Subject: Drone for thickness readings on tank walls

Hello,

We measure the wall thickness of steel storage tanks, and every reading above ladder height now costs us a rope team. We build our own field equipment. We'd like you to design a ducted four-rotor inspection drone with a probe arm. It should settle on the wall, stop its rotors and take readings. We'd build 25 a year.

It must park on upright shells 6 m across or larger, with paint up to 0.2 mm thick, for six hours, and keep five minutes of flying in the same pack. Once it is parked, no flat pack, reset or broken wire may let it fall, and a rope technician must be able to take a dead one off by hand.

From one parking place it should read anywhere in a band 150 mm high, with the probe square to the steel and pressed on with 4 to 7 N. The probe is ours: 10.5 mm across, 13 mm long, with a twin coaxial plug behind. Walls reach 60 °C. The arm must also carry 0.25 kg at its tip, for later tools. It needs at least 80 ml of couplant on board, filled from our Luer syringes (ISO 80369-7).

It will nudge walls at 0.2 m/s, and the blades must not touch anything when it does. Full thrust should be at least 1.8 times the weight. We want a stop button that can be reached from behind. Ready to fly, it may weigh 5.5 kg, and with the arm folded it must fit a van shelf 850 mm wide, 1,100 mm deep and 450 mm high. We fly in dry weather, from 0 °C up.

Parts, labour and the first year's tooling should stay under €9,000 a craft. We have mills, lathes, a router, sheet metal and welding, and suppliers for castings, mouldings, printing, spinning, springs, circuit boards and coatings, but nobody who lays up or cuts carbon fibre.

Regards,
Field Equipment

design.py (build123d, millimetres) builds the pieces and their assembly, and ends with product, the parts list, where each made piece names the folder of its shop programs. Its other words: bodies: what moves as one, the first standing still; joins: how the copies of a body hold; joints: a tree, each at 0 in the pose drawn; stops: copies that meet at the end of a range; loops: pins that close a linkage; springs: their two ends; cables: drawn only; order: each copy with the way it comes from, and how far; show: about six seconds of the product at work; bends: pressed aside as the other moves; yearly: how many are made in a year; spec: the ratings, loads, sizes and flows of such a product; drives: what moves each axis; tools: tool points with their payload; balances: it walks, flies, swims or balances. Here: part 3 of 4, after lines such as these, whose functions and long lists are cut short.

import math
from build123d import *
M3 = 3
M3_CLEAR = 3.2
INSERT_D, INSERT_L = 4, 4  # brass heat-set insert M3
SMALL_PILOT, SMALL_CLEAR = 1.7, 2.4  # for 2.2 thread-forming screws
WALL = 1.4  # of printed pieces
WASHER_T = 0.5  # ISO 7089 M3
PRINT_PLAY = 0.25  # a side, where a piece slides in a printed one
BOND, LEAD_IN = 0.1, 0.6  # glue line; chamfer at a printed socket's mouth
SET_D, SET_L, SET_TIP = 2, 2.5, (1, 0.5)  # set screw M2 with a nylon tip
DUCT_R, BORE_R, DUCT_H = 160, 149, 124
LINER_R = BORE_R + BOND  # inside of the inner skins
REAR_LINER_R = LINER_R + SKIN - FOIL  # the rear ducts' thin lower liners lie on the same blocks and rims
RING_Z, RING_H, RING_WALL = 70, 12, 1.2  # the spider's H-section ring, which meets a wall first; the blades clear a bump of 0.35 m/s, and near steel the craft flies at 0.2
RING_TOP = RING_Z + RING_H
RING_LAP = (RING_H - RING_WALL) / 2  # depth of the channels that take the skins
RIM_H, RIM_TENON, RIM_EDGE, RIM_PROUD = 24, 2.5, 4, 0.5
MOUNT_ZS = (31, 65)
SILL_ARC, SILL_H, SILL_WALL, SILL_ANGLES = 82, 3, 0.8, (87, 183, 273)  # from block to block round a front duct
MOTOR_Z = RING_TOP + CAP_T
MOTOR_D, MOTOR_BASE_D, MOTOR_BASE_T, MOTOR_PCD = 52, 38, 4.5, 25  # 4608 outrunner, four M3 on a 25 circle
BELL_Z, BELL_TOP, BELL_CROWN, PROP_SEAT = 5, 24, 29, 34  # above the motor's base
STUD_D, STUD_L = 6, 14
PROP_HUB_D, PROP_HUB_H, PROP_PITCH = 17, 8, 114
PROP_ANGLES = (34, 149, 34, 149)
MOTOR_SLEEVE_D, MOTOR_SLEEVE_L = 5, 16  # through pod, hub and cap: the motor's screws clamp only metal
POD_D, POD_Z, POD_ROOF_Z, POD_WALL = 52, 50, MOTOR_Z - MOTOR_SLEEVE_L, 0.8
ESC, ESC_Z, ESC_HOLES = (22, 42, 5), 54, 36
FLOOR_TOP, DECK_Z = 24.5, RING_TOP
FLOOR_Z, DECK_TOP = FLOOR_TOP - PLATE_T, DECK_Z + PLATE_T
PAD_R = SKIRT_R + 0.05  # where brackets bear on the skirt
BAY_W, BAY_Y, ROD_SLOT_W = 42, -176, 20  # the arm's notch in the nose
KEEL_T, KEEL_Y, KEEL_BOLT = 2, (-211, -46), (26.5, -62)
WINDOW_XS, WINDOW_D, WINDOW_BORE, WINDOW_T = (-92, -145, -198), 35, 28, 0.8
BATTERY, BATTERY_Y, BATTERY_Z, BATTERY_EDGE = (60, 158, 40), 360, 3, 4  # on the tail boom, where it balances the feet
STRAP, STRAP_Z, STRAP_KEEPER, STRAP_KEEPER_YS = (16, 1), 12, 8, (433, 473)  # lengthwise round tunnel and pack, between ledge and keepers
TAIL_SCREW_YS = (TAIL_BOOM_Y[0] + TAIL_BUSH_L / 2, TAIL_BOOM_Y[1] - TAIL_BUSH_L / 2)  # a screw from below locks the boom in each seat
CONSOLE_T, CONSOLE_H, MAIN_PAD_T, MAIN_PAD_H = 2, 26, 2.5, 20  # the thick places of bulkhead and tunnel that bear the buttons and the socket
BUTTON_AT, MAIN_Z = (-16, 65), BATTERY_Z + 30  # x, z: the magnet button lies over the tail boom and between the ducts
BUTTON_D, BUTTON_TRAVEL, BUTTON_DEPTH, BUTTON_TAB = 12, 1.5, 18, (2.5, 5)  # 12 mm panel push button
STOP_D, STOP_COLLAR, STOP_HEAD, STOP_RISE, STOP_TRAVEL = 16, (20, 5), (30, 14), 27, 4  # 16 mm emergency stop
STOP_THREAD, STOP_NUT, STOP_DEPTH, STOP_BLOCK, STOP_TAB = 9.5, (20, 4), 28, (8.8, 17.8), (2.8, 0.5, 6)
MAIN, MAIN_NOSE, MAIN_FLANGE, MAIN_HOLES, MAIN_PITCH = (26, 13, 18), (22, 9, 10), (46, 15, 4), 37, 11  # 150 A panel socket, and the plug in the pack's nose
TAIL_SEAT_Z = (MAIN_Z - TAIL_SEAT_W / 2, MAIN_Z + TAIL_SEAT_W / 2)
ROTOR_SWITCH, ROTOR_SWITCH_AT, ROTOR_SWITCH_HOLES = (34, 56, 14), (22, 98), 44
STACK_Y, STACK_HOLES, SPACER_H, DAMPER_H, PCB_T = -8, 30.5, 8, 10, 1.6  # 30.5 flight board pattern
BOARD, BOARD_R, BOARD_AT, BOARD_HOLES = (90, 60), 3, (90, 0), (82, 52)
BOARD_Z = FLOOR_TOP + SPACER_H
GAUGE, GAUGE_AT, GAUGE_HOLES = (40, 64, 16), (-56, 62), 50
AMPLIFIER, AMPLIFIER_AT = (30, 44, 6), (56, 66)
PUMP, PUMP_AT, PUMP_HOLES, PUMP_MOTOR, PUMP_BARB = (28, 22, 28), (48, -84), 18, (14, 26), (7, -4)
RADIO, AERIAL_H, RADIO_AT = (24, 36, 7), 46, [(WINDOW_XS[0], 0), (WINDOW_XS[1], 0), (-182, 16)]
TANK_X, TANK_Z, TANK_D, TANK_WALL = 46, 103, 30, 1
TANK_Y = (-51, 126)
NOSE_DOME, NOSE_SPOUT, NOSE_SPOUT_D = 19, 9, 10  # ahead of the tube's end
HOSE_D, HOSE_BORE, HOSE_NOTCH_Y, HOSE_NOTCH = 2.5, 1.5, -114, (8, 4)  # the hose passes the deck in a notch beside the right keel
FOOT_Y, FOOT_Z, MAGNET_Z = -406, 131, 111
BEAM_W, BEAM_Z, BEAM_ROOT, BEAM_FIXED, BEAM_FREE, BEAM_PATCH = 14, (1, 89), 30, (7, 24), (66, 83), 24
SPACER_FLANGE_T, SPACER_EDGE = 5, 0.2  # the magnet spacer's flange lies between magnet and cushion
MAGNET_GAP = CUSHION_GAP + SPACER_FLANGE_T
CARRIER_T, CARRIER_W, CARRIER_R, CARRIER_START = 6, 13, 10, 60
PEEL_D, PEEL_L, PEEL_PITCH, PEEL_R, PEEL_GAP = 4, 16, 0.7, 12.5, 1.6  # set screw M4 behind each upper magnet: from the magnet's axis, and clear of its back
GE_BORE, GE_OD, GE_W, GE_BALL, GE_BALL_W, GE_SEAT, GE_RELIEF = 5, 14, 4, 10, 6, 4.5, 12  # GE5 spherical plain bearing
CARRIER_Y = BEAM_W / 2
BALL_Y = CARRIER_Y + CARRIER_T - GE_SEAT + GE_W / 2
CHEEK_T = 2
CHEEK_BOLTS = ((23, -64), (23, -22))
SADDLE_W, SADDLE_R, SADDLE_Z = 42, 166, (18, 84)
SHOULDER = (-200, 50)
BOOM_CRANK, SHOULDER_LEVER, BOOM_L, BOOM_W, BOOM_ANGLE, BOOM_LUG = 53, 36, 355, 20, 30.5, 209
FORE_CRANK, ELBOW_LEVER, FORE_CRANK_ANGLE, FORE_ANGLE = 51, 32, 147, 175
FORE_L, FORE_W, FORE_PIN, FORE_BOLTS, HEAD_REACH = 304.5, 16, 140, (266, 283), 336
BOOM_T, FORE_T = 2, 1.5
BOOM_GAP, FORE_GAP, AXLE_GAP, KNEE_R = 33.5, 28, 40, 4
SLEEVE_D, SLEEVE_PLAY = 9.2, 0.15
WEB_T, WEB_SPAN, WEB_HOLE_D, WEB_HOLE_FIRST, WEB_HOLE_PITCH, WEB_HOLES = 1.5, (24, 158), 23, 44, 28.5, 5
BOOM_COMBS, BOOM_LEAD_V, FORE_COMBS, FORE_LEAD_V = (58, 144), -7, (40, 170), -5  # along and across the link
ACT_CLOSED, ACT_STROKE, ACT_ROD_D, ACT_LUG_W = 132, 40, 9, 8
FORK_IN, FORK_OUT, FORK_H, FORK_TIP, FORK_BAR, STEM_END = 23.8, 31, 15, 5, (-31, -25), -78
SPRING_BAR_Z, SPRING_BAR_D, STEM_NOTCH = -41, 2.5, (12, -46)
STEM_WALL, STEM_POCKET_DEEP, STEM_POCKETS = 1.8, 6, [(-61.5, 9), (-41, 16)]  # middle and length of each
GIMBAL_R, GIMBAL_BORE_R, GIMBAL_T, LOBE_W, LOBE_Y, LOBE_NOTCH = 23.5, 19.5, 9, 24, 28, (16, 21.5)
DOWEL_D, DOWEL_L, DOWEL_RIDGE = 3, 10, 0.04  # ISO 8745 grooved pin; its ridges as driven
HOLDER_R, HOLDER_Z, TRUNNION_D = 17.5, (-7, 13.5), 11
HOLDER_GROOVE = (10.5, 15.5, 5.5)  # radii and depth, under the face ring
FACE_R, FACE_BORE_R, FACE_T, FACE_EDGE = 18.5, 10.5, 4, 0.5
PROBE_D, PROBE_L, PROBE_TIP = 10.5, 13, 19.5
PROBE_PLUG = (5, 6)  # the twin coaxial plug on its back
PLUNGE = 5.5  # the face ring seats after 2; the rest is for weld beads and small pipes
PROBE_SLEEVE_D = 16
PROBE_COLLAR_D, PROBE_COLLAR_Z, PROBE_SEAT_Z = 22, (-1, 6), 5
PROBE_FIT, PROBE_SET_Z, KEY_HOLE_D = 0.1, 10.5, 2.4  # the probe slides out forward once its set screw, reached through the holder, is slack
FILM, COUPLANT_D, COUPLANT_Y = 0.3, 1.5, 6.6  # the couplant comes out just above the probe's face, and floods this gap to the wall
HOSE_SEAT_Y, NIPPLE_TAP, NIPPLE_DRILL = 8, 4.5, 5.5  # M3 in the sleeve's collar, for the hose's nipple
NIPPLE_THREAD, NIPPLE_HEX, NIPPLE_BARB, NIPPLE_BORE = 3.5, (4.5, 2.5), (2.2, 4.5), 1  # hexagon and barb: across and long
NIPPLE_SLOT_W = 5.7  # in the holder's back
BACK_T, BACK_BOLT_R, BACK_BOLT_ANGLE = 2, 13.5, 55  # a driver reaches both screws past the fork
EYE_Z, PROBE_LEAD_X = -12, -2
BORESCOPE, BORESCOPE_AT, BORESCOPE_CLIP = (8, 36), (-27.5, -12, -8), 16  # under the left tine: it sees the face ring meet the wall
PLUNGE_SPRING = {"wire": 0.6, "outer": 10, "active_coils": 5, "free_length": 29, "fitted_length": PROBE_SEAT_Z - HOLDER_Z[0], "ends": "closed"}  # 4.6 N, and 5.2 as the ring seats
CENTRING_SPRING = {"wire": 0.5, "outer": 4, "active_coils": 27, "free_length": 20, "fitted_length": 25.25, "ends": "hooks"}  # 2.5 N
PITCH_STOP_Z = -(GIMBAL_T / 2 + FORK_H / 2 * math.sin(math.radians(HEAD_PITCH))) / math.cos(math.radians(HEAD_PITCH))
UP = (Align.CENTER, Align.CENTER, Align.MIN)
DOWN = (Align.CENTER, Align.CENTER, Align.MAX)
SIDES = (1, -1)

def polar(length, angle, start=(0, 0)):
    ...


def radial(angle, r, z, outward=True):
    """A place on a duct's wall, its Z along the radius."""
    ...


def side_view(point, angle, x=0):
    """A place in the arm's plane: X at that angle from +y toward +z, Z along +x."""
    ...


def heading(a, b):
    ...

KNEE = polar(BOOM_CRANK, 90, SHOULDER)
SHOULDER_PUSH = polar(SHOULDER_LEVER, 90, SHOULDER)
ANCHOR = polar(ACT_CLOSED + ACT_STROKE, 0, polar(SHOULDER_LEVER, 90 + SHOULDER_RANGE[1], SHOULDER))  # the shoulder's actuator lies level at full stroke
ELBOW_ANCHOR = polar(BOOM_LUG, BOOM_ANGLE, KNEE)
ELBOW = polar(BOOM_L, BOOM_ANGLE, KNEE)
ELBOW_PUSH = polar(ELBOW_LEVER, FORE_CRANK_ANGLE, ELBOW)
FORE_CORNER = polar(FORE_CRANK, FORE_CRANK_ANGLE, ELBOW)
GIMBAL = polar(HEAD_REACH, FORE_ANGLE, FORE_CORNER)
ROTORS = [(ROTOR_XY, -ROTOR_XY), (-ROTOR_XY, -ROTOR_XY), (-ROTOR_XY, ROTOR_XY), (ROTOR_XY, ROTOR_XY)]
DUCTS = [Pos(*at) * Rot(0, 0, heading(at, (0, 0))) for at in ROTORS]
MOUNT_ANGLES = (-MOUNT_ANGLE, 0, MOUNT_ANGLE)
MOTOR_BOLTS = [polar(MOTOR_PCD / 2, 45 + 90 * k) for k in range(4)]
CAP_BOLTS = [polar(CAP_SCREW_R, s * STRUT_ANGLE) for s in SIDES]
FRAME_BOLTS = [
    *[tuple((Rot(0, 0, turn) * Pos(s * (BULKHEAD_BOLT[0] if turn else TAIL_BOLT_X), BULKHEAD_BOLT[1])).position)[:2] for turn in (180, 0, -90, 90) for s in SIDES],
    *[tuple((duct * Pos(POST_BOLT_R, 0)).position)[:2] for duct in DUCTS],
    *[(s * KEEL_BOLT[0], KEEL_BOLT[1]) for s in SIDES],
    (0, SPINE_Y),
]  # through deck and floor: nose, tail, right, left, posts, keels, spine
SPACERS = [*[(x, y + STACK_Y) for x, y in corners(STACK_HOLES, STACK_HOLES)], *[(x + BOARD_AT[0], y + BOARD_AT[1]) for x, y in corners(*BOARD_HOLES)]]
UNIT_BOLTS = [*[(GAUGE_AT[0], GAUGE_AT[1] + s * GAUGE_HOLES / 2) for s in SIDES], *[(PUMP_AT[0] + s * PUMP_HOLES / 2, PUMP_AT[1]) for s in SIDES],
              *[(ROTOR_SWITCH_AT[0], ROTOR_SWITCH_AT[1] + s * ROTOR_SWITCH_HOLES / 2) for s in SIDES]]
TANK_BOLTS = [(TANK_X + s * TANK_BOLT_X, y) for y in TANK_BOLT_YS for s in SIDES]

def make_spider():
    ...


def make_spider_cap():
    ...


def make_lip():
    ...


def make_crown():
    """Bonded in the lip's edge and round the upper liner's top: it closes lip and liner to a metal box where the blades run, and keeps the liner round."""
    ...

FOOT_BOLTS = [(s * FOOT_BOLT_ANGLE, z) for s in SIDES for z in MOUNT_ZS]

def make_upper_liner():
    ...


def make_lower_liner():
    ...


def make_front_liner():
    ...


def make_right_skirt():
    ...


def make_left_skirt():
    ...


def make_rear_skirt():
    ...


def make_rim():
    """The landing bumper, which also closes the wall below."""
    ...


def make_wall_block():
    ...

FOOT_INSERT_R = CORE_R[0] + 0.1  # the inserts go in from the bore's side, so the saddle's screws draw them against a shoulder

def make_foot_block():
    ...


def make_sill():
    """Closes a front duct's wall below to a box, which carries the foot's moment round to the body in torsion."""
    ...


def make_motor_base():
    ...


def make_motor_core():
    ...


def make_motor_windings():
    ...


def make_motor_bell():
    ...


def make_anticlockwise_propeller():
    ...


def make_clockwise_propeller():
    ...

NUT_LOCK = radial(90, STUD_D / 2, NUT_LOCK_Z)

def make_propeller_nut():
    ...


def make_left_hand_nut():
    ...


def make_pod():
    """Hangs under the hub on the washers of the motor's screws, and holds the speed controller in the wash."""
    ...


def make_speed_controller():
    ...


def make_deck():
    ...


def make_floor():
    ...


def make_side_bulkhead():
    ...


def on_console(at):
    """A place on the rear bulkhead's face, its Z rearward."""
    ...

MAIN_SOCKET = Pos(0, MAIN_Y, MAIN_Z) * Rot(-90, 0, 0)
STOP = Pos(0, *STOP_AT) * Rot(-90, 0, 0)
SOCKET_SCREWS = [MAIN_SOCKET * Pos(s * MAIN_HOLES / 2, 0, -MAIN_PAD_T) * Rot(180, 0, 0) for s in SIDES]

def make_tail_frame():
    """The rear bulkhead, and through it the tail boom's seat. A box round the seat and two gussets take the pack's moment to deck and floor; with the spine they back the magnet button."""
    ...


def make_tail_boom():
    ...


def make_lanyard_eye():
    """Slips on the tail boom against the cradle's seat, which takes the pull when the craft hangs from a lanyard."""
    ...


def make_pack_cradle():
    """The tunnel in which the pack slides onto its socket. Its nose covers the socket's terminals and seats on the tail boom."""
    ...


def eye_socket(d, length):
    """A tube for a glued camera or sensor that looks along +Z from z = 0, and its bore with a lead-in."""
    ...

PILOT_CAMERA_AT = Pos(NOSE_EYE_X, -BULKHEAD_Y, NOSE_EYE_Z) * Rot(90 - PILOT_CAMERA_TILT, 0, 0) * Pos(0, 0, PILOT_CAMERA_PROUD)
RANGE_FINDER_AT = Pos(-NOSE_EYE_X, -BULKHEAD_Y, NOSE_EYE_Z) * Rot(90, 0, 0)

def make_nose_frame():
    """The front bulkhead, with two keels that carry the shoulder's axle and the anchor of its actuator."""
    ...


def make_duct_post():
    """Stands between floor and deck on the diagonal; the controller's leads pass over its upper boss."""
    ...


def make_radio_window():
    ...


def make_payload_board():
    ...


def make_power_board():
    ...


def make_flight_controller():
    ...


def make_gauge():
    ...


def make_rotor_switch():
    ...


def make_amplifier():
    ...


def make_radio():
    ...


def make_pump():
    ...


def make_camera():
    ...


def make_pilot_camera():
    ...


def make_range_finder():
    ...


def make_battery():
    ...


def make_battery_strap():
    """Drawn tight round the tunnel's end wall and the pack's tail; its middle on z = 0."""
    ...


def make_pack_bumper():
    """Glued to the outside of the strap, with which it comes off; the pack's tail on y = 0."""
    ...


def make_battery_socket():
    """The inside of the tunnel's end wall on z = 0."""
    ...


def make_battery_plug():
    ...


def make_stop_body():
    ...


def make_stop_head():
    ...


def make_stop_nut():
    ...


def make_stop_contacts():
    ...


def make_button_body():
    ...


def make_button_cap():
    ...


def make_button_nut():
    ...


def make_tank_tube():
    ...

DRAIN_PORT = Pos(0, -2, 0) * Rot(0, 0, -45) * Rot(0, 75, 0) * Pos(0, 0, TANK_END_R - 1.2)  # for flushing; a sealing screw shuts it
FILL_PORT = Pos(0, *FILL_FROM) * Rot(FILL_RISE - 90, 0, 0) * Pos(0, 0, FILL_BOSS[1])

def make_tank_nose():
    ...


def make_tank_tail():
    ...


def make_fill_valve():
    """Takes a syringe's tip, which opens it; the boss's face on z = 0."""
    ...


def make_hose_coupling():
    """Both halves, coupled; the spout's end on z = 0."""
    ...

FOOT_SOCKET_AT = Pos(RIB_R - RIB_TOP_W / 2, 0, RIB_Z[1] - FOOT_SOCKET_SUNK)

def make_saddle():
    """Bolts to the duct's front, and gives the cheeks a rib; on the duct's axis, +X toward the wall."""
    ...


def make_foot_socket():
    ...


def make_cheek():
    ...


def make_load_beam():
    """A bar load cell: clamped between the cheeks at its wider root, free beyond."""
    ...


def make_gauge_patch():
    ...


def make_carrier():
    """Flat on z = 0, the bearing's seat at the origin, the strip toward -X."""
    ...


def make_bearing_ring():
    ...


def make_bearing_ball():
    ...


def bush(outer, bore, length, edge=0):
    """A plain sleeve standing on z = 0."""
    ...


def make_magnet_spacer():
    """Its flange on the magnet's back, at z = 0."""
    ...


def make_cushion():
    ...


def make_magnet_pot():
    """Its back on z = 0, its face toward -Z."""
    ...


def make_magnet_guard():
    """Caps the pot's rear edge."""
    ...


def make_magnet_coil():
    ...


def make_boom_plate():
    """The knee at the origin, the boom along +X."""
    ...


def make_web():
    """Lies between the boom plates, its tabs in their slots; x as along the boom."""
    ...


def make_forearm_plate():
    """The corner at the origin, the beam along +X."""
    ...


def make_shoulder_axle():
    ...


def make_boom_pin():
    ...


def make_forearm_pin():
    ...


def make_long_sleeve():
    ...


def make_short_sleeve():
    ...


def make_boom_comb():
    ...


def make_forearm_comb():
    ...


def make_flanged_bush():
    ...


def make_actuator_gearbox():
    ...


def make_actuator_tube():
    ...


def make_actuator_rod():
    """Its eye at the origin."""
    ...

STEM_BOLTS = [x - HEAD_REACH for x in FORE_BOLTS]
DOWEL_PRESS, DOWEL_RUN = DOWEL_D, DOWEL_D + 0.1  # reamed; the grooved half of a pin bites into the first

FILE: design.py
def make_fork():
    with BuildPart() as fork:
        with BuildSketch(Plane.XZ) as plan:
            with Locations((0, FORK_BAR[0])):
                Rectangle(2 * FORK_OUT, FORK_TIP - FORK_BAR[0], align=(Align.CENTER, Align.MIN))
                Rectangle(FORE_GAP, FORK_BAR[0] - STEM_END, align=(Align.CENTER, Align.MAX))
            with Locations((0, FORK_BAR[1])):
                RectangleRounded(2 * GIMBAL_BORE_R, 40, 3, align=(Align.CENTER, Align.MIN), mode=Mode.SUBTRACT)
            with Locations((0, PITCH_STOP_Z)):  # the ledges stop the ring
                Rectangle(2 * FORK_IN, 40, align=(Align.CENTER, Align.MIN), mode=Mode.SUBTRACT)
            with Locations((0, STEM_NOTCH[1])):
                RectangleRounded(STEM_NOTCH[0], 30, 4, align=(Align.CENTER, Align.MIN), mode=Mode.SUBTRACT)
        extrude(amount=FORK_H / 2, both=True)
        fillet(fork.edges().filter_by(Axis.X).group_by(Axis.Z)[-1], 3)
        with BuildSketch(Plane.XY.offset(STEM_END)):  # the way for probe lead and hose
            RectangleRounded(STEM_NOTCH[0], FORK_H - 2 * WALL, 3)
        extrude(amount=STEM_NOTCH[1] - STEM_END + 5, mode=Mode.SUBTRACT)
        with BuildSketch(*[Plane.YZ.offset(s * FORE_GAP / 2) for s in SIDES]):  # under the forearm's plates
            for z, length in STEM_POCKETS:
                with Locations((0, z)):
                    RectangleRounded(FORK_H - 2 * STEM_WALL, length, 2)
        extrude(amount=STEM_POCKET_DEEP, both=True, mode=Mode.SUBTRACT)
        with Locations((0, 0, SPRING_BAR_Z)):
            Cylinder(SPRING_BAR_D / 2, STEM_NOTCH[0] + 2, rotation=(0, 90, 0))
        with Locations(*[Pos(s * FORE_GAP / 2, 0, z) * Rot(0, s * 90, 0) for s in SIDES for z in STEM_BOLTS]):
            Cylinder(INSERT_D / 2, INSERT_L + 1.5, align=DOWN, mode=Mode.SUBTRACT)
        Cylinder(DOWEL_PRESS / 2, 2 * FORK_OUT, rotation=(0, 90, 0), mode=Mode.SUBTRACT)
        tube, bore = eye_socket(BORESCOPE[0], BORESCOPE_CLIP)
        with Locations((*BORESCOPE_AT[:2], FORK_BAR[0] + BORESCOPE_CLIP)):
            add(tube)
            add(bore, mode=Mode.SUBTRACT)
    return fork.part


def make_gimbal_ring():
    with BuildPart() as ring:
        with BuildSketch():
            Circle(GIMBAL_R)
            RectangleRounded(LOBE_W, 2 * LOBE_Y, 5.5)
            Circle(GIMBAL_BORE_R, mode=Mode.SUBTRACT)
            RectangleRounded(LOBE_NOTCH[0], 2 * LOBE_NOTCH[1], 1.5, mode=Mode.SUBTRACT)
        extrude(amount=GIMBAL_T / 2, both=True)
        Cylinder(DOWEL_RUN / 2, 2 * GIMBAL_R, rotation=(0, 90, 0), mode=Mode.SUBTRACT)
        Cylinder(DOWEL_PRESS / 2, 2 * LOBE_Y, rotation=(90, 0, 0), mode=Mode.SUBTRACT)
    return ring.part


TRUNNION_Y = LOBE_NOTCH[1] - 0.3
TRUNNION_DEEP = 7
BACK_BOLTS = [polar(s * BACK_BOLT_R, BACK_BOLT_ANGLE) for s in SIDES]
PROBE_SET = radial(-90, PROBE_D / 2, PROBE_SET_Z)


def make_holder():
    with BuildPart() as holder:
        with Locations((0, 0, HOLDER_Z[0])):
            Cylinder(HOLDER_R, HOLDER_Z[1] - HOLDER_Z[0], align=UP)
        fillet(holder.edges().group_by(Axis.Z)[0], 2)
        with Locations((0, 0, HOLDER_Z[1])):  # centres the face ring
            Cylinder(FACE_BORE_R - BOND, 1, align=UP)
        with BuildSketch(Plane.XY.offset(HOLDER_Z[1])):
            Circle(HOLDER_GROOVE[1])
            Circle(HOLDER_GROOVE[0], mode=Mode.SUBTRACT)
        extrude(amount=-HOLDER_GROOVE[2], mode=Mode.SUBTRACT)
        Cylinder(TRUNNION_D / 2, 2 * TRUNNION_Y, rotation=(90, 0, 0))
        with Locations(*[Pos(0, s * TRUNNION_Y) * Rot(s * 90, 0, 0) for s in SIDES]):
            Cylinder(DOWEL_RUN / 2, TRUNNION_DEEP, align=UP, mode=Mode.SUBTRACT)
        Cylinder(PROBE_SLEEVE_D / 2 + PRINT_PLAY, 40, mode=Mode.SUBTRACT)
        with Locations((0, 0, PROBE_COLLAR_Z[1])):
            Cylinder(PROBE_COLLAR_D / 2 + PRINT_PLAY, 20, align=DOWN, mode=Mode.SUBTRACT)
        with Locations((0, 0, HOLDER_Z[0])):
            Cone(PROBE_COLLAR_D / 2 + LEAD_IN, PROBE_COLLAR_D / 2, LEAD_IN, align=UP, mode=Mode.SUBTRACT)
        with Locations(PROBE_SET):
            Cylinder(KEY_HOLE_D / 2, HOLDER_R, align=UP, mode=Mode.SUBTRACT)
        with Locations(*[(*at, HOLDER_Z[0]) for at in BACK_BOLTS]):
            Cylinder(SMALL_PILOT / 2, 7, align=UP, mode=Mode.SUBTRACT)
    return holder.part


def make_holder_back():
    """Seats the plunge spring, ends the probe's travel, and has the eye for the centring spring."""
    with BuildPart() as back:
        with BuildSketch(Plane.XY.offset(HOLDER_Z[0])):
            Circle(PROBE_COLLAR_D / 2 + 1.5)
            SlotCenterToCenter(2 * BACK_BOLT_R, 5, rotation=BACK_BOLT_ANGLE)
            with Locations(*BACK_BOLTS):
                Circle(SMALL_CLEAR / 2, mode=Mode.SUBTRACT)
        extrude(amount=-BACK_T)
        with BuildSketch(Plane.XY.offset(HOLDER_Z[0])):
            Circle(PROBE_COLLAR_D / 2)
            Circle(PLUNGE_SPRING["outer"] / 2 + 0.3, mode=Mode.SUBTRACT)
        extrude(amount=PROBE_COLLAR_Z[0] - PLUNGE - HOLDER_Z[0])
        with BuildSketch(Plane.YZ):
            with Locations((0, EYE_Z)):
                Circle(2.5)
                Rectangle(5, HOLDER_Z[0] - BACK_T - EYE_Z, align=(Align.CENTER, Align.MIN))
                Circle(1.1, mode=Mode.SUBTRACT)
        extrude(amount=0.8, both=True)
        with BuildSketch(Plane.XY.offset(HOLDER_Z[0])):  # guides the spring, and keeps it off the probe's plug
            Circle(PLUNGE_SPRING["outer"] / 2 - 1)
            Circle(PROBE_PLUG[0] / 2 + 0.5, mode=Mode.SUBTRACT)
        extrude(amount=PROBE_SEAT_Z - PLUNGE - HOLDER_Z[0] - 0.5)
        with BuildSketch():  # lead and hose come in from the side, and slide here with the probe
            with Locations((PROBE_LEAD_X, -HOLDER_R / 2)):
                SlotCenterToCenter(HOLDER_R, 2.2, rotation=90)
            with Locations((0, HOSE_SEAT_Y + HOLDER_R / 2)):
                SlotCenterToCenter(HOLDER_R, NIPPLE_SLOT_W, rotation=90)
        extrude(amount=EYE_Z, mode=Mode.SUBTRACT)
    return back.part


def make_face_ring():
    """Squares the head to the wall."""
    with BuildPart() as ring:
        Cylinder(FACE_R, FACE_T, align=UP)
        chamfer(ring.edges().group_by(Axis.Z)[-1], FACE_EDGE)
        Cylinder(FACE_BORE_R, FACE_T, align=UP, mode=Mode.SUBTRACT)
    return ring.part


PROBE_SLEEVE_TIP, PROBE_LEAD_BORE, SLEEVE_EDGE = PROBE_TIP - FILM, 7, 0.2
COUPLANT_DEEP = PROBE_SLEEVE_TIP - PROBE_COLLAR_Z[0] - NIPPLE_THREAD  # it runs into the side of the nipple's hole


def make_probe_sleeve():
    with BuildPart() as sleeve:
        with Locations((0, 0, PROBE_COLLAR_Z[0])):
            Cylinder(PROBE_SLEEVE_D / 2, PROBE_SLEEVE_TIP - PROBE_COLLAR_Z[0], align=UP)
            Cylinder(PROBE_COLLAR_D / 2, PROBE_COLLAR_Z[1] - PROBE_COLLAR_Z[0], align=UP)
        chamfer(sleeve.edges().group_by(Axis.Z)[-1], SLEEVE_EDGE)
        Cylinder(PROBE_LEAD_BORE / 2, 60, mode=Mode.SUBTRACT)
        with Locations((0, 0, PROBE_TIP - PROBE_L)):
            Cylinder((PROBE_D + PROBE_FIT) / 2, PROBE_L, align=UP, mode=Mode.SUBTRACT)
        with Locations((0, 0, PROBE_SEAT_Z)):
            Cylinder(PLUNGE_SPRING["outer"] / 2 + 0.3, 10, align=DOWN, mode=Mode.SUBTRACT)
        with Locations((0, COUPLANT_Y, PROBE_SLEEVE_TIP)):
            Cylinder(COUPLANT_D / 2, COUPLANT_DEEP, align=DOWN, mode=Mode.SUBTRACT)
        with Locations((0, HOSE_SEAT_Y, PROBE_COLLAR_Z[0])):
            Cylinder(M3 / 2, NIPPLE_TAP, align=UP, mode=Mode.SUBTRACT)
            Cylinder(M3 / 2 - 0.25, NIPPLE_DRILL, align=UP, mode=Mode.SUBTRACT)
        with Locations(PROBE_SET * Pos(0, 0, -1)):  # M2
            Cylinder(SET_D / 2, PROBE_SLEEVE_D / 2, align=UP, mode=Mode.SUBTRACT)
    return sleeve.part


def make_hose_nipple():
    """Its sealing face on z = 0, its thread toward -Z."""
    with BuildPart() as nipple:
        with BuildSketch():
            RegularPolygon(NIPPLE_HEX[0] / 2, 6, major_radius=False)
        extrude(amount=NIPPLE_HEX[1])
        Cylinder(M3 / 2, NIPPLE_THREAD, align=DOWN)
        with Locations((0, 0, NIPPLE_HEX[1])):
            Cylinder(HOSE_BORE / 2 + 0.1, NIPPLE_BARB[1] / 2, align=UP)
            with Locations((0, 0, NIPPLE_BARB[1] / 2)):
                Cone(NIPPLE_BARB[0] / 2, HOSE_BORE / 2 - 0.1, NIPPLE_BARB[1] / 2, align=UP)
        Cylinder(NIPPLE_BORE / 2, 4 * NIPPLE_BARB[1], mode=Mode.SUBTRACT)
    return nipple.part


def make_probe():
    with BuildPart() as probe:
        Cylinder(PROBE_D / 2, PROBE_L, align=DOWN)
        chamfer(probe.edges().filter_by(GeomType.CIRCLE), 0.5)
        Box(0.6, PROBE_D - 2, 0.3, align=DOWN, mode=Mode.SUBTRACT)  # the barrier between its two elements
        with Locations((0, 0, -PROBE_L)):
            Cylinder(PROBE_PLUG[0] / 2, PROBE_PLUG[1], align=DOWN)
    return probe.part


def coil(spring):
    return bush(spring["outer"], spring["outer"] - 2 * spring["wire"], spring["fitted_length"])


def make_plunge_spring():
    return coil(PLUNGE_SPRING)


def make_centring_spring():
    return coil(CENTRING_SPRING)


# ======== Standard parts

def screw(d, length, head_d, head_h, key, round_head=True, point=0):
    """The head on z = 0, the shank toward -Z."""
    tip = (0.3, -length) if point else (0.38 * d, -length)
    with BuildPart() as made:
        with BuildSketch(Plane.XZ):
            with BuildLine():
                Polyline((0.2 * head_d, head_h), (0, head_h), (0, -length), tip, (d / 2, -length + (point or 0.12 * d)), (d / 2, 0), (head_d / 2, 0), (head_d / 2, 0.15 * head_h))
                if round_head:
                    RadiusArc((head_d / 2, 0.15 * head_h), (0.2 * head_d, head_h), -0.55 * head_d)
                else:
                    Polyline((head_d / 2, 0.15 * head_h), (head_d / 2, 0.9 * head_h), (0.45 * head_d, head_h), (0.2 * head_d, head_h))
            make_face()
        revolve(axis=Axis.Z)
        with BuildSketch(Plane.XY.offset(head_h)):
            RegularPolygon(key / 2, 6, major_radius=False)
        extrude(amount=-0.6 * head_h, mode=Mode.SUBTRACT)
    return made.part


def make_button_screw(length):
    return screw(M3, length, 5.7, 1.65, 2)  # ISO 7380


def make_magnet_screw():
    return screw(GE_BORE, 20, 8.5, 5, 4, round_head=False)  # ISO 4762


def make_tapping_screw():
    return screw(2.9, 9.5, 5.5, 2.4, 1.8, round_head=False, point=2.3)


def make_small_screw(length):
    return screw(2.2, length, 4.2, 1.8, 1.3, round_head=False, point=1.8)


def make_set_screw():
    """Its tip on z = 0."""
    with BuildPart() as grub:
        with Locations((0, 0, SET_L)):
            Cylinder(SET_D / 2, SET_L - SET_TIP[1], align=DOWN)
        chamfer(grub.edges().filter_by(GeomType.CIRCLE), 0.2)
        Cylinder(SET_TIP[0] / 2, SET_TIP[1], align=UP)
        with BuildSketch(Plane.XY.offset(SET_L)):
            RegularPolygon(0.45, 6, major_radius=False)
        extrude(amount=-1, mode=Mode.SUBTRACT)
    return grub.part


def make_peel_screw():
    """ISO 4026, its top on z = 0. It stands clear of the magnet, held by its locking patch, until it is wound in to tilt the magnet off the steel."""
    with BuildPart() as grub:
        Cylinder(PEEL_D / 2, PEEL_L, align=DOWN)
        chamfer(grub.edges().group_by(Axis.Z)[0], 0.5)
        with BuildSketch():
            RegularPolygon(1, 6, major_radius=False)
        extrude(amount=-2.5, mode=Mode.SUBTRACT)
    return grub.part


def make_lock_nut():
    with BuildPart() as nut:
        with BuildSketch():
            RegularPolygon(2.75, 6, major_radius=False)
        extrude(amount=2.4)
        Cylinder(2.5, 4, align=UP)
        Cylinder(M3 / 2, 4, align=UP, mode=Mode.SUBTRACT)
    return nut.part


def make_insert():
    with BuildPart() as insert:
        Cylinder(INSERT_D / 2, INSERT_L, align=DOWN)
        Cylinder(M3 / 2, INSERT_L, align=DOWN, mode=Mode.SUBTRACT)
    return insert.part


def make_dowel():
    with BuildPart() as dowel:
        Cylinder(DOWEL_D / 2, DOWEL_L, align=UP)
        chamfer(dowel.edges().filter_by(GeomType.CIRCLE), 0.3)
        with BuildSketch(Plane.XY.offset(DOWEL_L / 2)):  # three grooves, a ridge on each side of each
            for side in (-17, 17):
                with PolarLocations(DOWEL_D / 2 + DOWEL_RIDGE - 0.2, 3, side):
                    Circle(0.2)
        extrude(amount=DOWEL_L / 2 - 0.4)
        with Locations((0, 0, DOWEL_L / 2)):
            with PolarLocations(DOWEL_D / 2, 3):
                Box(0.45, 0.45, DOWEL_L / 2, rotation=(0, 0, 45), align=UP, mode=Mode.SUBTRACT)
    return dowel.part


def make_washer():
    return bush(7, M3_CLEAR, WASHER_T)


def make_spacer():
    return bush(6, M3, SPACER_H, 0.2)


def make_motor_sleeve():
    return bush(MOTOR_SLEEVE_D, M3_CLEAR, MOTOR_SLEEVE_L, 0.2)


def make_damper():
    with BuildPart() as damper:
        Cylinder(3.5, DAMPER_H, align=UP)
        Cylinder(M3 / 2, 5, align=DOWN)
        with Locations((0, 0, DAMPER_H)):
            Cylinder(M3 / 2, 4.5, align=DOWN, mode=Mode.SUBTRACT)
    return damper.part


# ======== Where the copies stand. A fastener's Z points the way that it comes from.

FLIP = Rot(180, 0, 0)
MOTORS = [duct * Pos(0, 0, MOTOR_Z) for duct in DUCTS]
PROPS = [Pos(*at, MOTOR_Z + PROP_SEAT) * Rot(0, 0, angle) for at, angle in zip(ROTORS, PROP_ANGLES)]
NUT_LOCKS = [place * Pos(0, 0, PROP_HUB_H) * NUT_LOCK for place in PROPS]
MOTOR_WASHERS = [duct * Pos(*at, POD_ROOF_Z) * FLIP for duct in DUCTS for at in MOTOR_BOLTS]
MOTOR_SCREWS = [place * Pos(0, 0, WASHER_T) for place in MOTOR_WASHERS]
CAP_SCREWS = [place * Pos(*at) for place in MOTORS for at in CAP_BOLTS]
ESC_SCREWS = [duct * Pos(0, s * ESC_HOLES / 2, ESC_Z) * FLIP for duct in DUCTS for s in SIDES]

DUCT_SCREWS = [duct * radial(angle, r - 0.03, z, outward=False) for duct, r in zip(DUCTS, (LINER_R, LINER_R, REAR_LINER_R, REAR_LINER_R)) for angle in MOUNT_ANGLES for z in MOUNT_ZS]
DUCT_INSERTS = [duct * radial(angle, PAD_R + 0.07, z, outward=False) for duct in DUCTS for angle in MOUNT_ANGLES for z in MOUNT_ZS]
DECK_SCREWS = [Pos(*at, DECK_TOP) for at in FRAME_BOLTS]
FLOOR_SCREWS = [Pos(*at, FLOOR_Z) * FLIP for at in FRAME_BOLTS]
TANK_SCREWS = [Pos(*at, DECK_Z) * FLIP for at in TANK_BOLTS]
SPACER_SCREWS = [Pos(*at, FLOOR_Z) * FLIP for at in SPACERS + UNIT_BOLTS]
FLIGHT_Z = BOARD_Z + PCB_T + DAMPER_H
BOARD_SCREWS = [Pos(*at, (FLIGHT_Z if k < 4 else BOARD_Z) + PCB_T) for k, at in enumerate(SPACERS)]
TAIL_SCREWS = [Pos(0, y, TAIL_SEAT_Z[0]) * Rot(180, 0, 0) for y in TAIL_SCREW_YS]
BUTTON = on_console(BUTTON_AT)
NOSE_AT, TAIL_AT = (Pos(TANK_X, y, TANK_Z) for y in TANK_Y)
SPOUT = NOSE_AT * Pos(0, -NOSE_DOME - NOSE_SPOUT) * Rot(90, 0, 0)

SADDLES = [Pos(*at) * Rot(0, 0, -90) for at in ROTORS[:2]]
SILLS = [duct * Rot(0, 0, s * angle) for duct, s in zip(DUCTS, SIDES) for angle in SILL_ANGLES]
SADDLE_SCREWS = [saddle * radial(angle, SADDLE_R, z) for saddle in SADDLES for angle, z in FOOT_BOLTS]
FOOT_INSERTS = [saddle * radial(angle, FOOT_INSERT_R, z, outward=False) for saddle in SADDLES for angle, z in FOOT_BOLTS]
FEET = [Pos(x, FOOT_Y, FOOT_Z) for x, _ in ROTORS[:2]]
CHEEKS = [foot * side_view((0, 0), 0, x) for foot in FEET for x in (BEAM_W / 2, -BEAM_W / 2 - CHEEK_T)]
BEAMS = [foot * Rot(0, turn, 0) for foot in FEET for turn in (0, 180)]  # right upper, right lower, left upper, left lower
REARWARD = Rot(-90, 0, 0)
CARRIERS = [beam * Pos(0, CARRIER_Y, MAGNET_Z) * REARWARD * Rot(0, 0, -90) for beam in BEAMS]
BALLS = [beam * Pos(0, BALL_Y, MAGNET_Z) * REARWARD for beam in BEAMS]
MAGNETS = [beam * Pos(0, CARRIER_Y - MAGNET_GAP, MAGNET_Z) * REARWARD for beam in BEAMS]
CARRIER_SCREWS = [beam * Pos(0, CARRIER_Y + CARRIER_T, z) * REARWARD for beam in BEAMS for z in BEAM_FREE]
PEEL_SCREWS = [place * Pos(0, PEEL_R, PEEL_GAP + PEEL_L) for place in MAGNETS[::2]]
CHEEK_OUT = BEAM_W / 2 + CHEEK_T
BEAM_SCREWS = [beam * Pos(s * CHEEK_OUT, 0, z) * Rot(0, s * 90, 0) for beam in BEAMS for s in SIDES for z in BEAM_FIXED]
CHEEK_WASHERS = [foot * Pos(s * CHEEK_OUT, *at) * Rot(0, s * 90, 0) for s in SIDES for foot in FEET for at in CHEEK_BOLTS]
CHEEK_SCREWS, CHEEK_NUTS = ([place * Pos(0, 0, WASHER_T) for place in side] for side in (CHEEK_WASHERS[:4], CHEEK_WASHERS[4:]))


def across(point, x):
    """The two places at -x and x on a pin of the arm, each with its Z outward."""
    return [Pos(s * x, *point) * Rot(0, s * 90, 0) for s in SIDES]


BOOM_AT = side_view(KNEE, BOOM_ANGLE)
FOREARM_AT = side_view(FORE_CORNER, FORE_ANGLE)
HEAD_AT = Location(Plane((0, *GIMBAL), (1, 0, 0), (0, *polar(1, FORE_ANGLE))))
BOOM_PINS = [SHOULDER_PUSH, KNEE, ELBOW_ANCHOR, ELBOW]
FOREARM_PINS = [ELBOW_PUSH, polar(FORE_PIN, FORE_ANGLE, FORE_CORNER)]
STEM_POINTS = [polar(x, FORE_ANGLE, FORE_CORNER) for x in FORE_BOLTS]
BOOM_SCREWS = [place for point in BOOM_PINS for place in across(point, BOOM_GAP / 2 + BOOM_T)]
FOREARM_SCREWS = [place for point in FOREARM_PINS for place in across(point, FORE_GAP / 2 + FORE_T)]
STEM_SCREWS = [place for point in STEM_POINTS for place in across(point, FORE_GAP / 2 + FORE_T)]
AXLE_SCREWS, ANCHOR_SCREWS = (across(point, BAY_W / 2 + KEEL_T) for point in (SHOULDER, ANCHOR))
BUSHES = across(SHOULDER, BOOM_GAP / 2 + BOOM_T) + across(ELBOW, FORE_GAP / 2 + FORE_T)
LONG_SLEEVES = [place for point in (SHOULDER_PUSH, ELBOW_ANCHOR, ANCHOR) for place in across(point, (ACT_LUG_W + SLEEVE_PLAY) / 2)]
SHOULDER_ACTUATOR = side_view(ANCHOR, heading(ANCHOR, SHOULDER_PUSH)) * FLIP
ELBOW_ACTUATOR = side_view(ELBOW_ANCHOR, heading(ELBOW_ANCHOR, ELBOW_PUSH))
ACTUATORS = [SHOULDER_ACTUATOR, ELBOW_ACTUATOR]
ACTUATOR_LENGTHS = [math.dist(ANCHOR, SHOULDER_PUSH), math.dist(ELBOW_ANCHOR, ELBOW_PUSH)]
DOWELS = [HEAD_AT * turn * Pos(0, 0, end - DOWEL_L) for turn, end in ((Rot(0, 90, 0), FORK_OUT - 0.8), (Rot(0, -90, 0), FORK_OUT - 0.8), (Rot(-90, 0, 0), LOBE_Y - 1), (Rot(90, 0, 0), LOBE_Y - 1))]
BACK_SCREWS = [HEAD_AT * Pos(*at, HOLDER_Z[0] - BACK_T) * FLIP for at in BACK_BOLTS]
NIPPLE = HEAD_AT * Pos(0, HOSE_SEAT_Y, PROBE_COLLAR_Z[0]) * FLIP
CENTRING_Z = SPRING_BAR_Z + SPRING_BAR_D / 2

if __name__ == "__main__":
    spider, cap, lip, rim, pod, esc = make_spider(), make_spider_cap(), make_lip(), make_rim(), make_pod(), make_speed_controller()
    upper_liner, lower_liner, rear_skirt, wall_block, foot_block = make_upper_liner(), make_lower_liner(), make_rear_skirt(), make_wall_block(), make_foot_block()
    front_liner, sill, crown, boom_comb, forearm_comb = make_front_liner(), make_sill(), make_crown(), make_boom_comb(), make_forearm_comb()
    motor_base, motor_core, windings, bell = make_motor_base(), make_motor_core(), make_motor_windings(), make_motor_bell()
    anticlockwise, clockwise, propeller_nut, left_hand_nut = make_anticlockwise_propeller(), make_clockwise_propeller(), make_propeller_nut(), make_left_hand_nut()
    side_bulkhead, post, window, radio = make_side_bulkhead(), make_duct_post(), make_radio_window(), make_radio()
    foot_socket, guard = make_foot_socket(), make_magnet_guard()
    saddle, cheek, beam, patch, carrier = make_saddle(), make_cheek(), make_load_beam(), make_gauge_patch(), make_carrier()
    ring, ball, magnet_spacer, cushion, pot, magnet_coil = make_bearing_ring(), make_bearing_ball(), make_magnet_spacer(), make_cushion(), make_magnet_pot(), make_magnet_coil()
    boom_plate, forearm_plate, boom_pin, forearm_pin = make_boom_plate(), make_forearm_plate(), make_boom_pin(), make_forearm_pin()
    long_sleeve, short_sleeve, flanged_bush = make_long_sleeve(), make_short_sleeve(), make_flanged_bush()
    gearbox, tube, rod = make_actuator_gearbox(), make_actuator_tube(), make_actuator_rod()
    m3 = {length: make_button_screw(length) for length in (4, 5, 6, 8, 12, 16, 20, 25)}
    magnet_screw, tapping_screw, esc_screw, back_screw = make_magnet_screw(), make_tapping_screw(), make_small_screw(9.5), make_small_screw(6.5)
    set_screw, peel_screw, washer, motor_sleeve = make_set_screw(), make_peel_screw(), make_washer(), make_motor_sleeve()
    insert, lock_nut, dowel, spacer, damper = make_insert(), make_lock_nut(), make_dowel(), make_spacer(), make_damper()

    assembly = Compound(children=[
        Pos(0, 0, FLOOR_Z) * make_floor(),  # Floor-1
        Pos(0, 0, DECK_Z) * make_deck(),  # Deck-1
        Pos() * make_nose_frame(),  # Nose frame-1
        Pos() * make_tail_frame(),  # Tail frame-1
        *[Rot(0, 0, turn) * side_bulkhead for turn in (-90, 90)],  # Side bulkhead
        *[duct * post for duct in DUCTS],  # Duct post
        *[place * insert for place in DUCT_INSERTS],  # Duct insert
        *[Pos(*at, DECK_Z) * insert for at in FRAME_BOLTS],  # Deck insert
        *[place * m3[6] for place in DECK_SCREWS],  # Deck screw
        *[place * tapping_screw for place in FLOOR_SCREWS],  # Floor screw
        *[Pos(x, 0, DECK_TOP) * window for x in WINDOW_XS],  # Radio window
        Pos(0, 0, MAIN_Z) * make_tail_boom(),  # Tail boom-1
        Pos(0, 0, MAIN_Z) * make_lanyard_eye(),  # Lanyard eye-1
        Pos() * make_pack_cradle(),  # Pack cradle-1
        *[place * back_screw for place in TAIL_SCREWS],  # Tail screw
        MAIN_SOCKET * make_battery_socket(),  # Battery socket-1
        MAIN_SOCKET * make_battery_plug(),  # Battery plug-1
        *[place * m3[6] for place in SOCKET_SCREWS],  # Socket screw
        Pos(0, BATTERY_Y, BATTERY_Z) * make_battery(),  # Battery-1
        Pos(0, 0, STRAP_Z) * make_battery_strap(),  # Battery strap-1
        Pos(0, BATTERY_Y + BATTERY[1], BATTERY_Z) * make_pack_bumper(),  # Pack bumper-1
        Pos(*ROTOR_SWITCH_AT, FLOOR_TOP) * make_rotor_switch(),  # Rotor switch-1
        *[Pos(*at, FLOOR_TOP) * spacer for at in SPACERS],  # Board spacer
        *[place * m3[5] for place in SPACER_SCREWS],  # Unit screw
        Pos(0, STACK_Y, BOARD_Z) * make_power_board(),  # Power board-1
        *[Pos(*at, BOARD_Z + PCB_T) * damper for at in SPACERS[:4]],  # Damper
        Pos(0, STACK_Y, FLIGHT_Z) * make_flight_controller(),  # Flight controller-1
        Pos(*BOARD_AT, BOARD_Z) * make_payload_board(),  # Payload board-1
        *[place * m3[5] for place in BOARD_SCREWS],  # Board screw
        Pos(*GAUGE_AT, FLOOR_TOP) * make_gauge(),  # Thickness gauge-1
        Pos(*AMPLIFIER_AT, FLOOR_TOP) * make_amplifier(),  # Load cell amplifier-1
        Pos(*PUMP_AT, FLOOR_TOP) * make_pump(),  # Couplant pump-1
        Pos(*RADIO_AT[0], FLOOR_TOP) * radio,  # Video radio-1
        Pos(*RADIO_AT[1], FLOOR_TOP) * radio,  # Data radio-1
        Pos(*RADIO_AT[2], FLOOR_TOP) * radio,  # Receiver-1
        PILOT_CAMERA_AT * make_pilot_camera(),  # Pilot camera-1
        RANGE_FINDER_AT * make_range_finder(),  # Range finder-1
        STOP * make_stop_body(),  # Stop body-1
        STOP * make_stop_head(),  # Stop head-1
        STOP * make_stop_nut(),  # Stop nut-1
        STOP * make_stop_contacts(),  # Stop contacts-1
        BUTTON * make_button_body(),  # Button body-1
        BUTTON * make_button_cap(),  # Button cap-1
        BUTTON * make_button_nut(),  # Button nut-1
        NOSE_AT * REARWARD * make_tank_tube(),  # Tank tube-1
        NOSE_AT * make_tank_nose(),  # Tank nose-1
        TAIL_AT * make_tank_tail(),  # Tank tail-1
        TAIL_AT * FILL_PORT * make_fill_valve(),  # Fill valve-1
        NOSE_AT * DRAIN_PORT * insert,  # Drain insert-1
        NOSE_AT * DRAIN_PORT * m3[4],  # Drain plug-1
        SPOUT * make_hose_coupling(),  # Hose coupling-1
        *[place * tapping_screw for place in TANK_SCREWS],  # Tank screw

        *[duct * Pos(0, 0, RING_Z) * spider for duct in DUCTS],  # Spider
        *[duct * Pos(0, 0, RING_TOP) * cap for duct in DUCTS],  # Spider cap
        *[place * back_screw for place in CAP_SCREWS],  # Cap screw
        *[place * FLIP * motor_sleeve for place in MOTOR_WASHERS],  # Motor sleeve
        *[duct * Pos(0, 0, DUCT_H) * lip for duct in DUCTS],  # Lip
        *[duct * Pos(0, 0, DUCT_H) * crown for duct in DUCTS],  # Crown
        *[duct * Pos(0, 0, RING_TOP - RING_LAP) * upper_liner for duct in DUCTS],  # Upper liner
        *[duct * Pos(0, 0, RIM_H) * front_liner for duct in DUCTS[:2]],  # Front liner
        *[duct * Pos(0, 0, RIM_H) * lower_liner for duct in DUCTS[2:]],  # Lower liner
        DUCTS[0] * Pos(0, 0, RIM_H) * make_right_skirt(),  # Right skirt-1
        DUCTS[1] * Pos(0, 0, RIM_H) * make_left_skirt(),  # Left skirt-1
        *[duct * Pos(0, 0, RIM_H) * rear_skirt for duct in DUCTS[2:]],  # Rear skirt
        *[duct * rim for duct in DUCTS],  # Rim
        *[duct * Rot(0, 0, angle) * wall_block for duct in DUCTS for angle in MOUNT_ANGLES],  # Wall block
        *[place * m3[16] for place in DUCT_SCREWS],  # Duct screw
        *[place * motor_base for place in MOTORS],  # Motor base
        *[place * motor_core for place in MOTORS],  # Motor core
        *[place * windings for place in MOTORS],  # Motor windings
        *[place * bell for place in MOTORS[::2]],  # Motor bell
        *[place * bell for place in MOTORS[1::2]],  # Left-hand motor bell
        *[place * anticlockwise for place in PROPS[::2]],  # Anticlockwise propeller
        *[place * clockwise for place in PROPS[1::2]],  # Clockwise propeller
        *[place * Pos(0, 0, PROP_HUB_H) * propeller_nut for place in PROPS[::2]],  # Propeller nut
        *[place * Pos(0, 0, PROP_HUB_H) * left_hand_nut for place in PROPS[1::2]],  # Left-hand nut
        *[place * set_screw for place in NUT_LOCKS],  # Lock screw
        *[duct * pod for duct in DUCTS],  # Pod
        *[place * washer for place in MOTOR_WASHERS],  # Motor washer
        *[place * m3[20] for place in MOTOR_SCREWS],  # Motor screw
        *[duct * Pos(0, 0, ESC_Z) * esc for duct in DUCTS],  # Speed controller
        *[place * esc_screw for place in ESC_SCREWS],  # Controller screw

        *[place * foot_block for place in SADDLES],  # Foot block
        *[place * insert for place in FOOT_INSERTS],  # Foot insert
        *[place * sill for place in SILLS],  # Sill
        *[place * saddle for place in SADDLES],  # Saddle
        *[place * m3[16] for place in SADDLE_SCREWS],  # Saddle screw
        *[place * FOOT_SOCKET_AT * Rot(0, 0, 90) * foot_socket for place in SADDLES],  # Foot socket
        *[place * cheek for place in CHEEKS],  # Cheek
        *[place * m3[25] for place in CHEEK_SCREWS],  # Cheek screw
        *[place * lock_nut for place in CHEEK_NUTS],  # Cheek nut
        *[place * washer for place in CHEEK_WASHERS],  # Cheek washer
        *[place * beam for place in BEAMS],  # Load beam
        *[place * patch for place in BEAMS],  # Gauge patch
        *[place * m3[8] for place in BEAM_SCREWS],  # Beam screw
        *[place * carrier for place in CARRIERS],  # Carrier
        *[place * m3[16] for place in CARRIER_SCREWS],  # Carrier screw
        *[place * ring for place in BALLS],  # Bearing ring
        *[place * ball for place in BALLS],  # Bearing ball
        *[place * magnet_spacer for place in MAGNETS],  # Magnet spacer
        *[place * Pos(0, 0, SPACER_FLANGE_T) * cushion for place in MAGNETS],  # Cushion
        *[place * pot for place in MAGNETS],  # Magnet pot
        *[place * magnet_coil for place in MAGNETS],  # Magnet coil
        *[place * guard for place in MAGNETS],  # Magnet guard
        *[place * Pos(0, 0, GE_BALL_W / 2) * magnet_screw for place in BALLS],  # Magnet screw
        *[place * peel_screw for place in PEEL_SCREWS],  # Peel screw

        side_view(SHOULDER, 0) * make_shoulder_axle(),  # Shoulder axle-1
        *[place * m3[8] for place in AXLE_SCREWS],  # Axle screw
        *[place * m3[12] for place in ANCHOR_SCREWS],  # Anchor screw
        *[BOOM_AT * Pos(0, 0, z) * boom_plate for z in (BOOM_GAP / 2, -BOOM_GAP / 2 - BOOM_T)],  # Boom plate
        BOOM_AT * Rot(-90, 0, 0) * Pos(0, 0, -WEB_T / 2) * make_web(),  # Web-1
        *[BOOM_AT * Pos(u, BOOM_LEAD_V) * boom_comb for u in BOOM_COMBS],  # Boom comb
        *[FOREARM_AT * Pos(u, FORE_LEAD_V) * forearm_comb for u in FORE_COMBS],  # Forearm comb
        *[side_view(point, 0) * boom_pin for point in (*BOOM_PINS, ANCHOR)],  # Boom pin
        *[place * m3[8] for place in BOOM_SCREWS],  # Boom screw
        *[place * flanged_bush for place in BUSHES],  # Bush
        *[place * long_sleeve for place in LONG_SLEEVES],  # Long sleeve
        *[place * short_sleeve for place in across(ELBOW_PUSH, (ACT_LUG_W + SLEEVE_PLAY) / 2)],  # Short sleeve
        *[place * gearbox for place in ACTUATORS],  # Actuator gearbox
        *[place * tube for place in ACTUATORS],  # Actuator tube
        *[place * Pos(length, 0) * rod for place, length in zip(ACTUATORS, ACTUATOR_LENGTHS)],  # Actuator rod
        *[FOREARM_AT * Pos(0, 0, z) * forearm_plate for z in (FORE_GAP / 2, -FORE_GAP / 2 - FORE_T)],  # Forearm plate
        *[side_view(point, 0) * forearm_pin for point in FOREARM_PINS],  # Forearm pin
        *[place * m3[8] for place in FOREARM_SCREWS],  # Forearm screw
        HEAD_AT * make_fork(),  # Fork-1
        *[place * Pos(0, 0, -FORE_T) * insert for place in STEM_SCREWS],  # Stem insert
        *[place * m3[6] for place in STEM_SCREWS],  # Stem screw
        HEAD_AT * make_gimbal_ring(),  # Gimbal ring-1
        *[place * dowel for place in DOWELS],  # Gimbal pin
        HEAD_AT * make_holder(),  # Holder-1
        HEAD_AT * make_holder_back(),  # Holder back-1
        *[place * back_screw for place in BACK_SCREWS],  # Back screw
        HEAD_AT * Pos(0, 0, HOLDER_Z[1]) * make_face_ring(),  # Face ring-1
        HEAD_AT * make_probe_sleeve(),  # Probe sleeve-1
        HEAD_AT * Pos(0, 0, PROBE_TIP) * make_probe(),  # Probe-1
        HEAD_AT * PROBE_SET * set_screw,  # Probe screw-1
        NIPPLE * make_hose_nipple(),  # Hose nipple-1
        HEAD_AT * Pos(*BORESCOPE_AT) * make_camera(),  # Borescope camera-1
        HEAD_AT * Pos(0, 0, HOLDER_Z[0]) * make_plunge_spring(),  # Plunge spring-1
        HEAD_AT * Pos(0, 0, CENTRING_Z) * make_centring_spring(),  # Centring spring-1
    ])


# ======== What the product is made of

BLACK, ORANGE, GLOSS, STEEL = "black plastic", "#f59a28 plastic", "black paint", "blackened steel"
# Rims, crowns and the pack's bumper are rigid closed-cell PVC foam, the cushions are EPDM of 40 Shore
MADE = {
    ("phenolic laminate", BLACK): ["Deck", "Floor", "Spider cap", "Web", "Cheek"],
    ("aluminium 5052-H32", GLOSS): ["Lip", "Right skirt", "Left skirt", "Front liner", "Upper liner", "Lower liner"],
    ("PC", BLACK): ["Rear skirt"],
    ("ASA", ORANGE): ["Spider"],
    ("ASA", BLACK): ["Face ring"],
    ("ASA", "#1a2a9c plastic"): ["Radio window"],
    ("foam", ORANGE): ["Rim", "Pack bumper"],
    ("foam", BLACK): ["Crown"],
    ("rubber", "black rubber"): ["Cushion"],
    ("PA12", BLACK): ["Nose frame", "Tail frame", "Side bulkhead", "Duct post", "Wall block", "Foot block", "Sill", "Pod", "Saddle", "Boom comb", "Forearm comb", "Gimbal ring", "Holder back", "Pack cradle"],
    ("PA12", ORANGE): ["Tank nose", "Tank tail", "Fork", "Holder", "Magnet guard"],
    ("PVC", BLACK): ["Tank tube"],
    ("acetal (POM)", BLACK): ["Long sleeve", "Short sleeve"],
    ("acetal (POM)", ORANGE): ["Probe sleeve"],
    ("aluminium 6061-T6", GLOSS): ["Carrier"],
    ("aluminium 6061-T6", "aluminium"): ["Propeller nut", "Left-hand nut", "Magnet spacer"],
    ("aluminium 7075-T6", "black anodised"): ["Boom plate", "Forearm plate", "Shoulder axle", "Boom pin", "Forearm pin", "Lanyard eye"],
    ("stainless steel 304", "stainless steel"): ["Plunge spring", "Centring spring"],
    ("FR4", "green plastic"): ["Payload board"],
    ("aluminium 6063-T6", "black anodised"): ["Tail boom"],
}
# Machine screws without a lock nut are bought with a nylon locking patch, which isn't drawn
STANDARD = {
    "INSERT M3x4": ["Duct insert", "Deck insert", "Foot insert", "Stem insert", "Drain insert"],
    "ISO7380 M3x5": ["Unit screw", "Board screw"],
    "ISO7380 M3x6": ["Deck screw", "Stem screw", "Socket screw"],
    "ISO7380 M3x8": ["Beam screw", "Axle screw", "Boom screw", "Forearm screw"],
    "ISO7380 M3x12": ["Anchor screw"],
    "ISO7380 M3x16": ["Duct screw", "Saddle screw", "Carrier screw"],
    "ISO7380 M3x20": ["Motor screw"],
    "ISO7380 M3x25": ["Cheek screw"],
    "ISO4762 M5x20": ["Magnet screw"],
    "ISO10511 M3": ["Cheek nut"],
    "ISO7089 M3": ["Cheek washer", "Motor washer"],
    "TAPPING 2.9x9.5": ["Floor screw", "Tank screw"],
    "TAPPING 2.2x9.5": ["Controller screw"],
    "TAPPING 2.2x6.5": ["Back screw", "Cap screw", "Tail screw"],
}
BRIGHT = ("Cheek washer", "Cheek nut", "Cheek screw", "Beam screw", "Carrier screw", "Boom screw", "Forearm screw", "Stem screw")


def thread(start, end, d=M3, pitch=0.5, male=False):
    return {"male": male, "d": d, "pitch": pitch, "from": list(start), "to": list(end)}


def bought(name, grams, finish, threads=(), **more):
    return {"bought": name, "grams": grams, "finish": finish, **({"threads": list(threads)} if threads else {}), **more}


MOTOR = "brushless outrunner motor 4608, 560 KV, 22.2 V 30 A, knurled propeller seat, M6 stud, sold as right- and left-hand pair"
ACTUATOR = "micro linear actuator 12 V 0.8 A, 150 N (200 N at stall), 12 mm/s, stroke 40, self-locking, with potentiometer and end switches"
MAGNET = "permanent holding electromagnet 35 x 25, without current 300 N on bare steel and 130 N across 0.25 mm, released by 12 V 8 W"
LOAD_CELL = "bar load cell 50 kg, safe to 150%, 88 x 14 x 14"
PUSH_BUTTON = "panel push button 12 mm, momentary, flush, 2 A"
EMERGENCY_STOP = "emergency stop button 16 mm, 30 mm head, twist release, 2 NC"
PACK = "slide-in lithium polymer pack 6S 22.2 V 6 Ah 25C, hard case 158 x 60 x 40, with protection board and thermistor, keyed 150 A plug in its nose"
SET_SCREW = bought("set screw with nylon tip M2 x 2.5", 0.04, STEEL, [thread((0, 0, SET_TIP[1]), (0, 0, SET_L), SET_D, 0.4, True)], material="steel")
GE_BEARING = "spherical plain bearing GE5 C, 5 x 14 x 6"
STUD = thread((0, 0, PROP_SEAT + 4), (0, 0, PROP_SEAT + STUD_L), STUD_D, 1, True)
BOUGHT = {
    "Motor base": bought(MOTOR, 18, GLOSS, [thread((*at, 0), (*at, MOTOR_BASE_T)) for at in MOTOR_BOLTS], material="aluminium"),
    "Motor core": bought(MOTOR, 26, "#1f8a2b paint"),
    "Motor windings": bought(MOTOR, 32, "copper"),
    "Motor bell": bought(MOTOR, 42, GLOSS, [STUD], material="steel"),
    "Left-hand motor bell": bought(MOTOR, 42, GLOSS, [STUD], material="steel"),  # its stud and nut are M6 left-hand; a listed thread has no hand
    "Anticlockwise propeller": bought("carbon propeller 11.5 x 4.5, CCW, bore 6", 16, "#202022 plastic"),
    "Clockwise propeller": bought("carbon propeller 11.5 x 4.5, CW, bore 6", 16, "#202022 plastic"),
    "Speed controller": bought("brushless speed controller 6S 40 A, with heat sink", 12, BLACK),
    "Battery": bought(PACK, 760, "#30343a plastic"),
    "Battery plug": bought(PACK, 9, BLACK),
    "Battery strap": bought("hook-and-loop battery strap 16 x 500, rubber-faced", 6, "black fabric", material="fabric", flexible=True),
    "Battery socket": bought("anti-spark panel socket 150 A for slide-in packs, keyed", 13, BLACK, [thread((s * MAIN_HOLES / 2, 0, 0), (s * MAIN_HOLES / 2, 0, MAIN_FLANGE[2])) for s in SIDES]),
    "Rotor switch": bought("solid-state battery switch 6S 150 A, with 125 A fuse, enable loop, kill input and an unswitched 5 A fused tap", 28, BLACK,
                           [thread((0, s * ROTOR_SWITCH_HOLES / 2, 0), (0, s * ROTOR_SWITCH_HOLES / 2, 6)) for s in SIDES]),
    "Power board": bought("power distribution board 6S 150 A, with current sensor, four XT30 sockets on 30 A fuses, fused 5 V 3 A and 12 V 5 A regulators, 30.5 pattern", 30, BLACK),
    "Flight controller": bought("flight controller 5 V 0.5 A, with IMU, barometer and a switch for two cameras, 30.5 pattern", 11, BLACK),
    "Thickness gauge": bought("ultrasonic thickness gauge module with A-scan and coating reading, 12 V 0.2 A", 48, "aluminium",
                              [thread((0, s * GAUGE_HOLES / 2, 0), (0, s * GAUGE_HOLES / 2, 6)) for s in SIDES]),
    "Load cell amplifier": bought("four-channel load cell amplifier module, 5 V 0.05 A", 9, BLACK),
    "Couplant pump": bought("micro peristaltic pump 12 V 0.2 A, 10 ml/min", 32, "white plastic",
                            [thread((s * PUMP_HOLES / 2, 0, 0), (s * PUMP_HOLES / 2, 0, 6)) for s in SIDES]),
    "Video radio": bought("5.8 GHz video transmitter 5 V 0.5 A, with aerial", 9, BLACK),
    "Data radio": bought("868 MHz telemetry radio 5 V 0.1 A, with aerial", 9, BLACK),
    "Receiver": bought("2.4 GHz control receiver 5 V 0.1 A, with aerial and kill output", 7, BLACK),
    "Borescope camera": bought("borescope camera 8 mm with LED ring, 5 V 0.2 A", 5, "stainless steel"),
    "Pilot camera": bought("wide-angle camera 12 mm, 170 degrees, 5 V 0.15 A", 3, BLACK),
    "Range finder": bought("time-of-flight range finder 10 mm, 8 x 8 zones, 4 m, 5 V 0.05 A", 1.5, BLACK),
    "Probe": bought("dual-element ultrasonic probe 5 MHz, 10.5 x 13, with twin coaxial plug", 5, "stainless steel"),
    "Probe screw": SET_SCREW,
    "Lock screw": SET_SCREW,
    "Peel screw": bought("self-locking set screw M4 x 16, flat point, with nylon locking patch", 1.3, STEEL, [thread((0, 0, 0), (0, 0, -PEEL_L), PEEL_D, PEEL_PITCH, True)], material="steel"),
    "Foot socket": bought("junction socket for four keyed plugs, 12 poles, 1 A, on ribbon cable", 1.5, BLACK),
    "Actuator gearbox": bought(ACTUATOR, 38, BLACK),
    "Actuator tube": bought(ACTUATOR, 12, "aluminium"),
    "Actuator rod": bought(ACTUATOR, 10, "stainless steel"),
    "Magnet pot": bought(MAGNET, 92, "chrome", [thread((0, 0, 0), (0, 0, -10), GE_BORE, 0.8)]),
    "Magnet coil": bought(MAGNET, 42, BLACK),
    "Load beam": bought(LOAD_CELL, 33, "aluminium", [*[thread((-BEAM_W / 2, 0, z), (BEAM_W / 2, 0, z)) for z in BEAM_FIXED],
                                                     *[thread((0, BEAM_W / 2, z), (0, 1.3 - BEAM_W / 2, z)) for z in BEAM_FREE]]),
    "Gauge patch": bought(LOAD_CELL, 0.3, "white plastic"),
    "Bearing ring": bought(GE_BEARING, 2.4, "steel"),
    "Bearing ball": bought(GE_BEARING, 2.2, "steel"),
    "Button body": bought(PUSH_BUTTON, 5, "stainless steel", [thread((0, 0, 0), (0, 0, -12), BUTTON_D, 0.75, True)]),
    "Button cap": bought(PUSH_BUTTON, 0.8, "stainless steel"),

    "Button nut": bought(PUSH_BUTTON, 1.1, "nickel", [thread((0, 0, -CONSOLE_T), (0, 0, -CONSOLE_T - 3), BUTTON_D, 0.75)]),
    "Stop body": bought(EMERGENCY_STOP, 5, BLACK, [thread((0, 0, -0.5), (0, 0, -STOP_THREAD), STOP_D, 1, True)], material="PA6"),
    "Stop head": bought(EMERGENCY_STOP, 6, "red plastic", material="PA6"),
    "Stop nut": bought(EMERGENCY_STOP, 1.5, "grey plastic", [thread((0, 0, -CONSOLE_T), (0, 0, -CONSOLE_T - STOP_NUT[1]), STOP_D, 1)], material="PA6"),
    "Stop contacts": bought(EMERGENCY_STOP, 5, "grey plastic", material="PA6"),
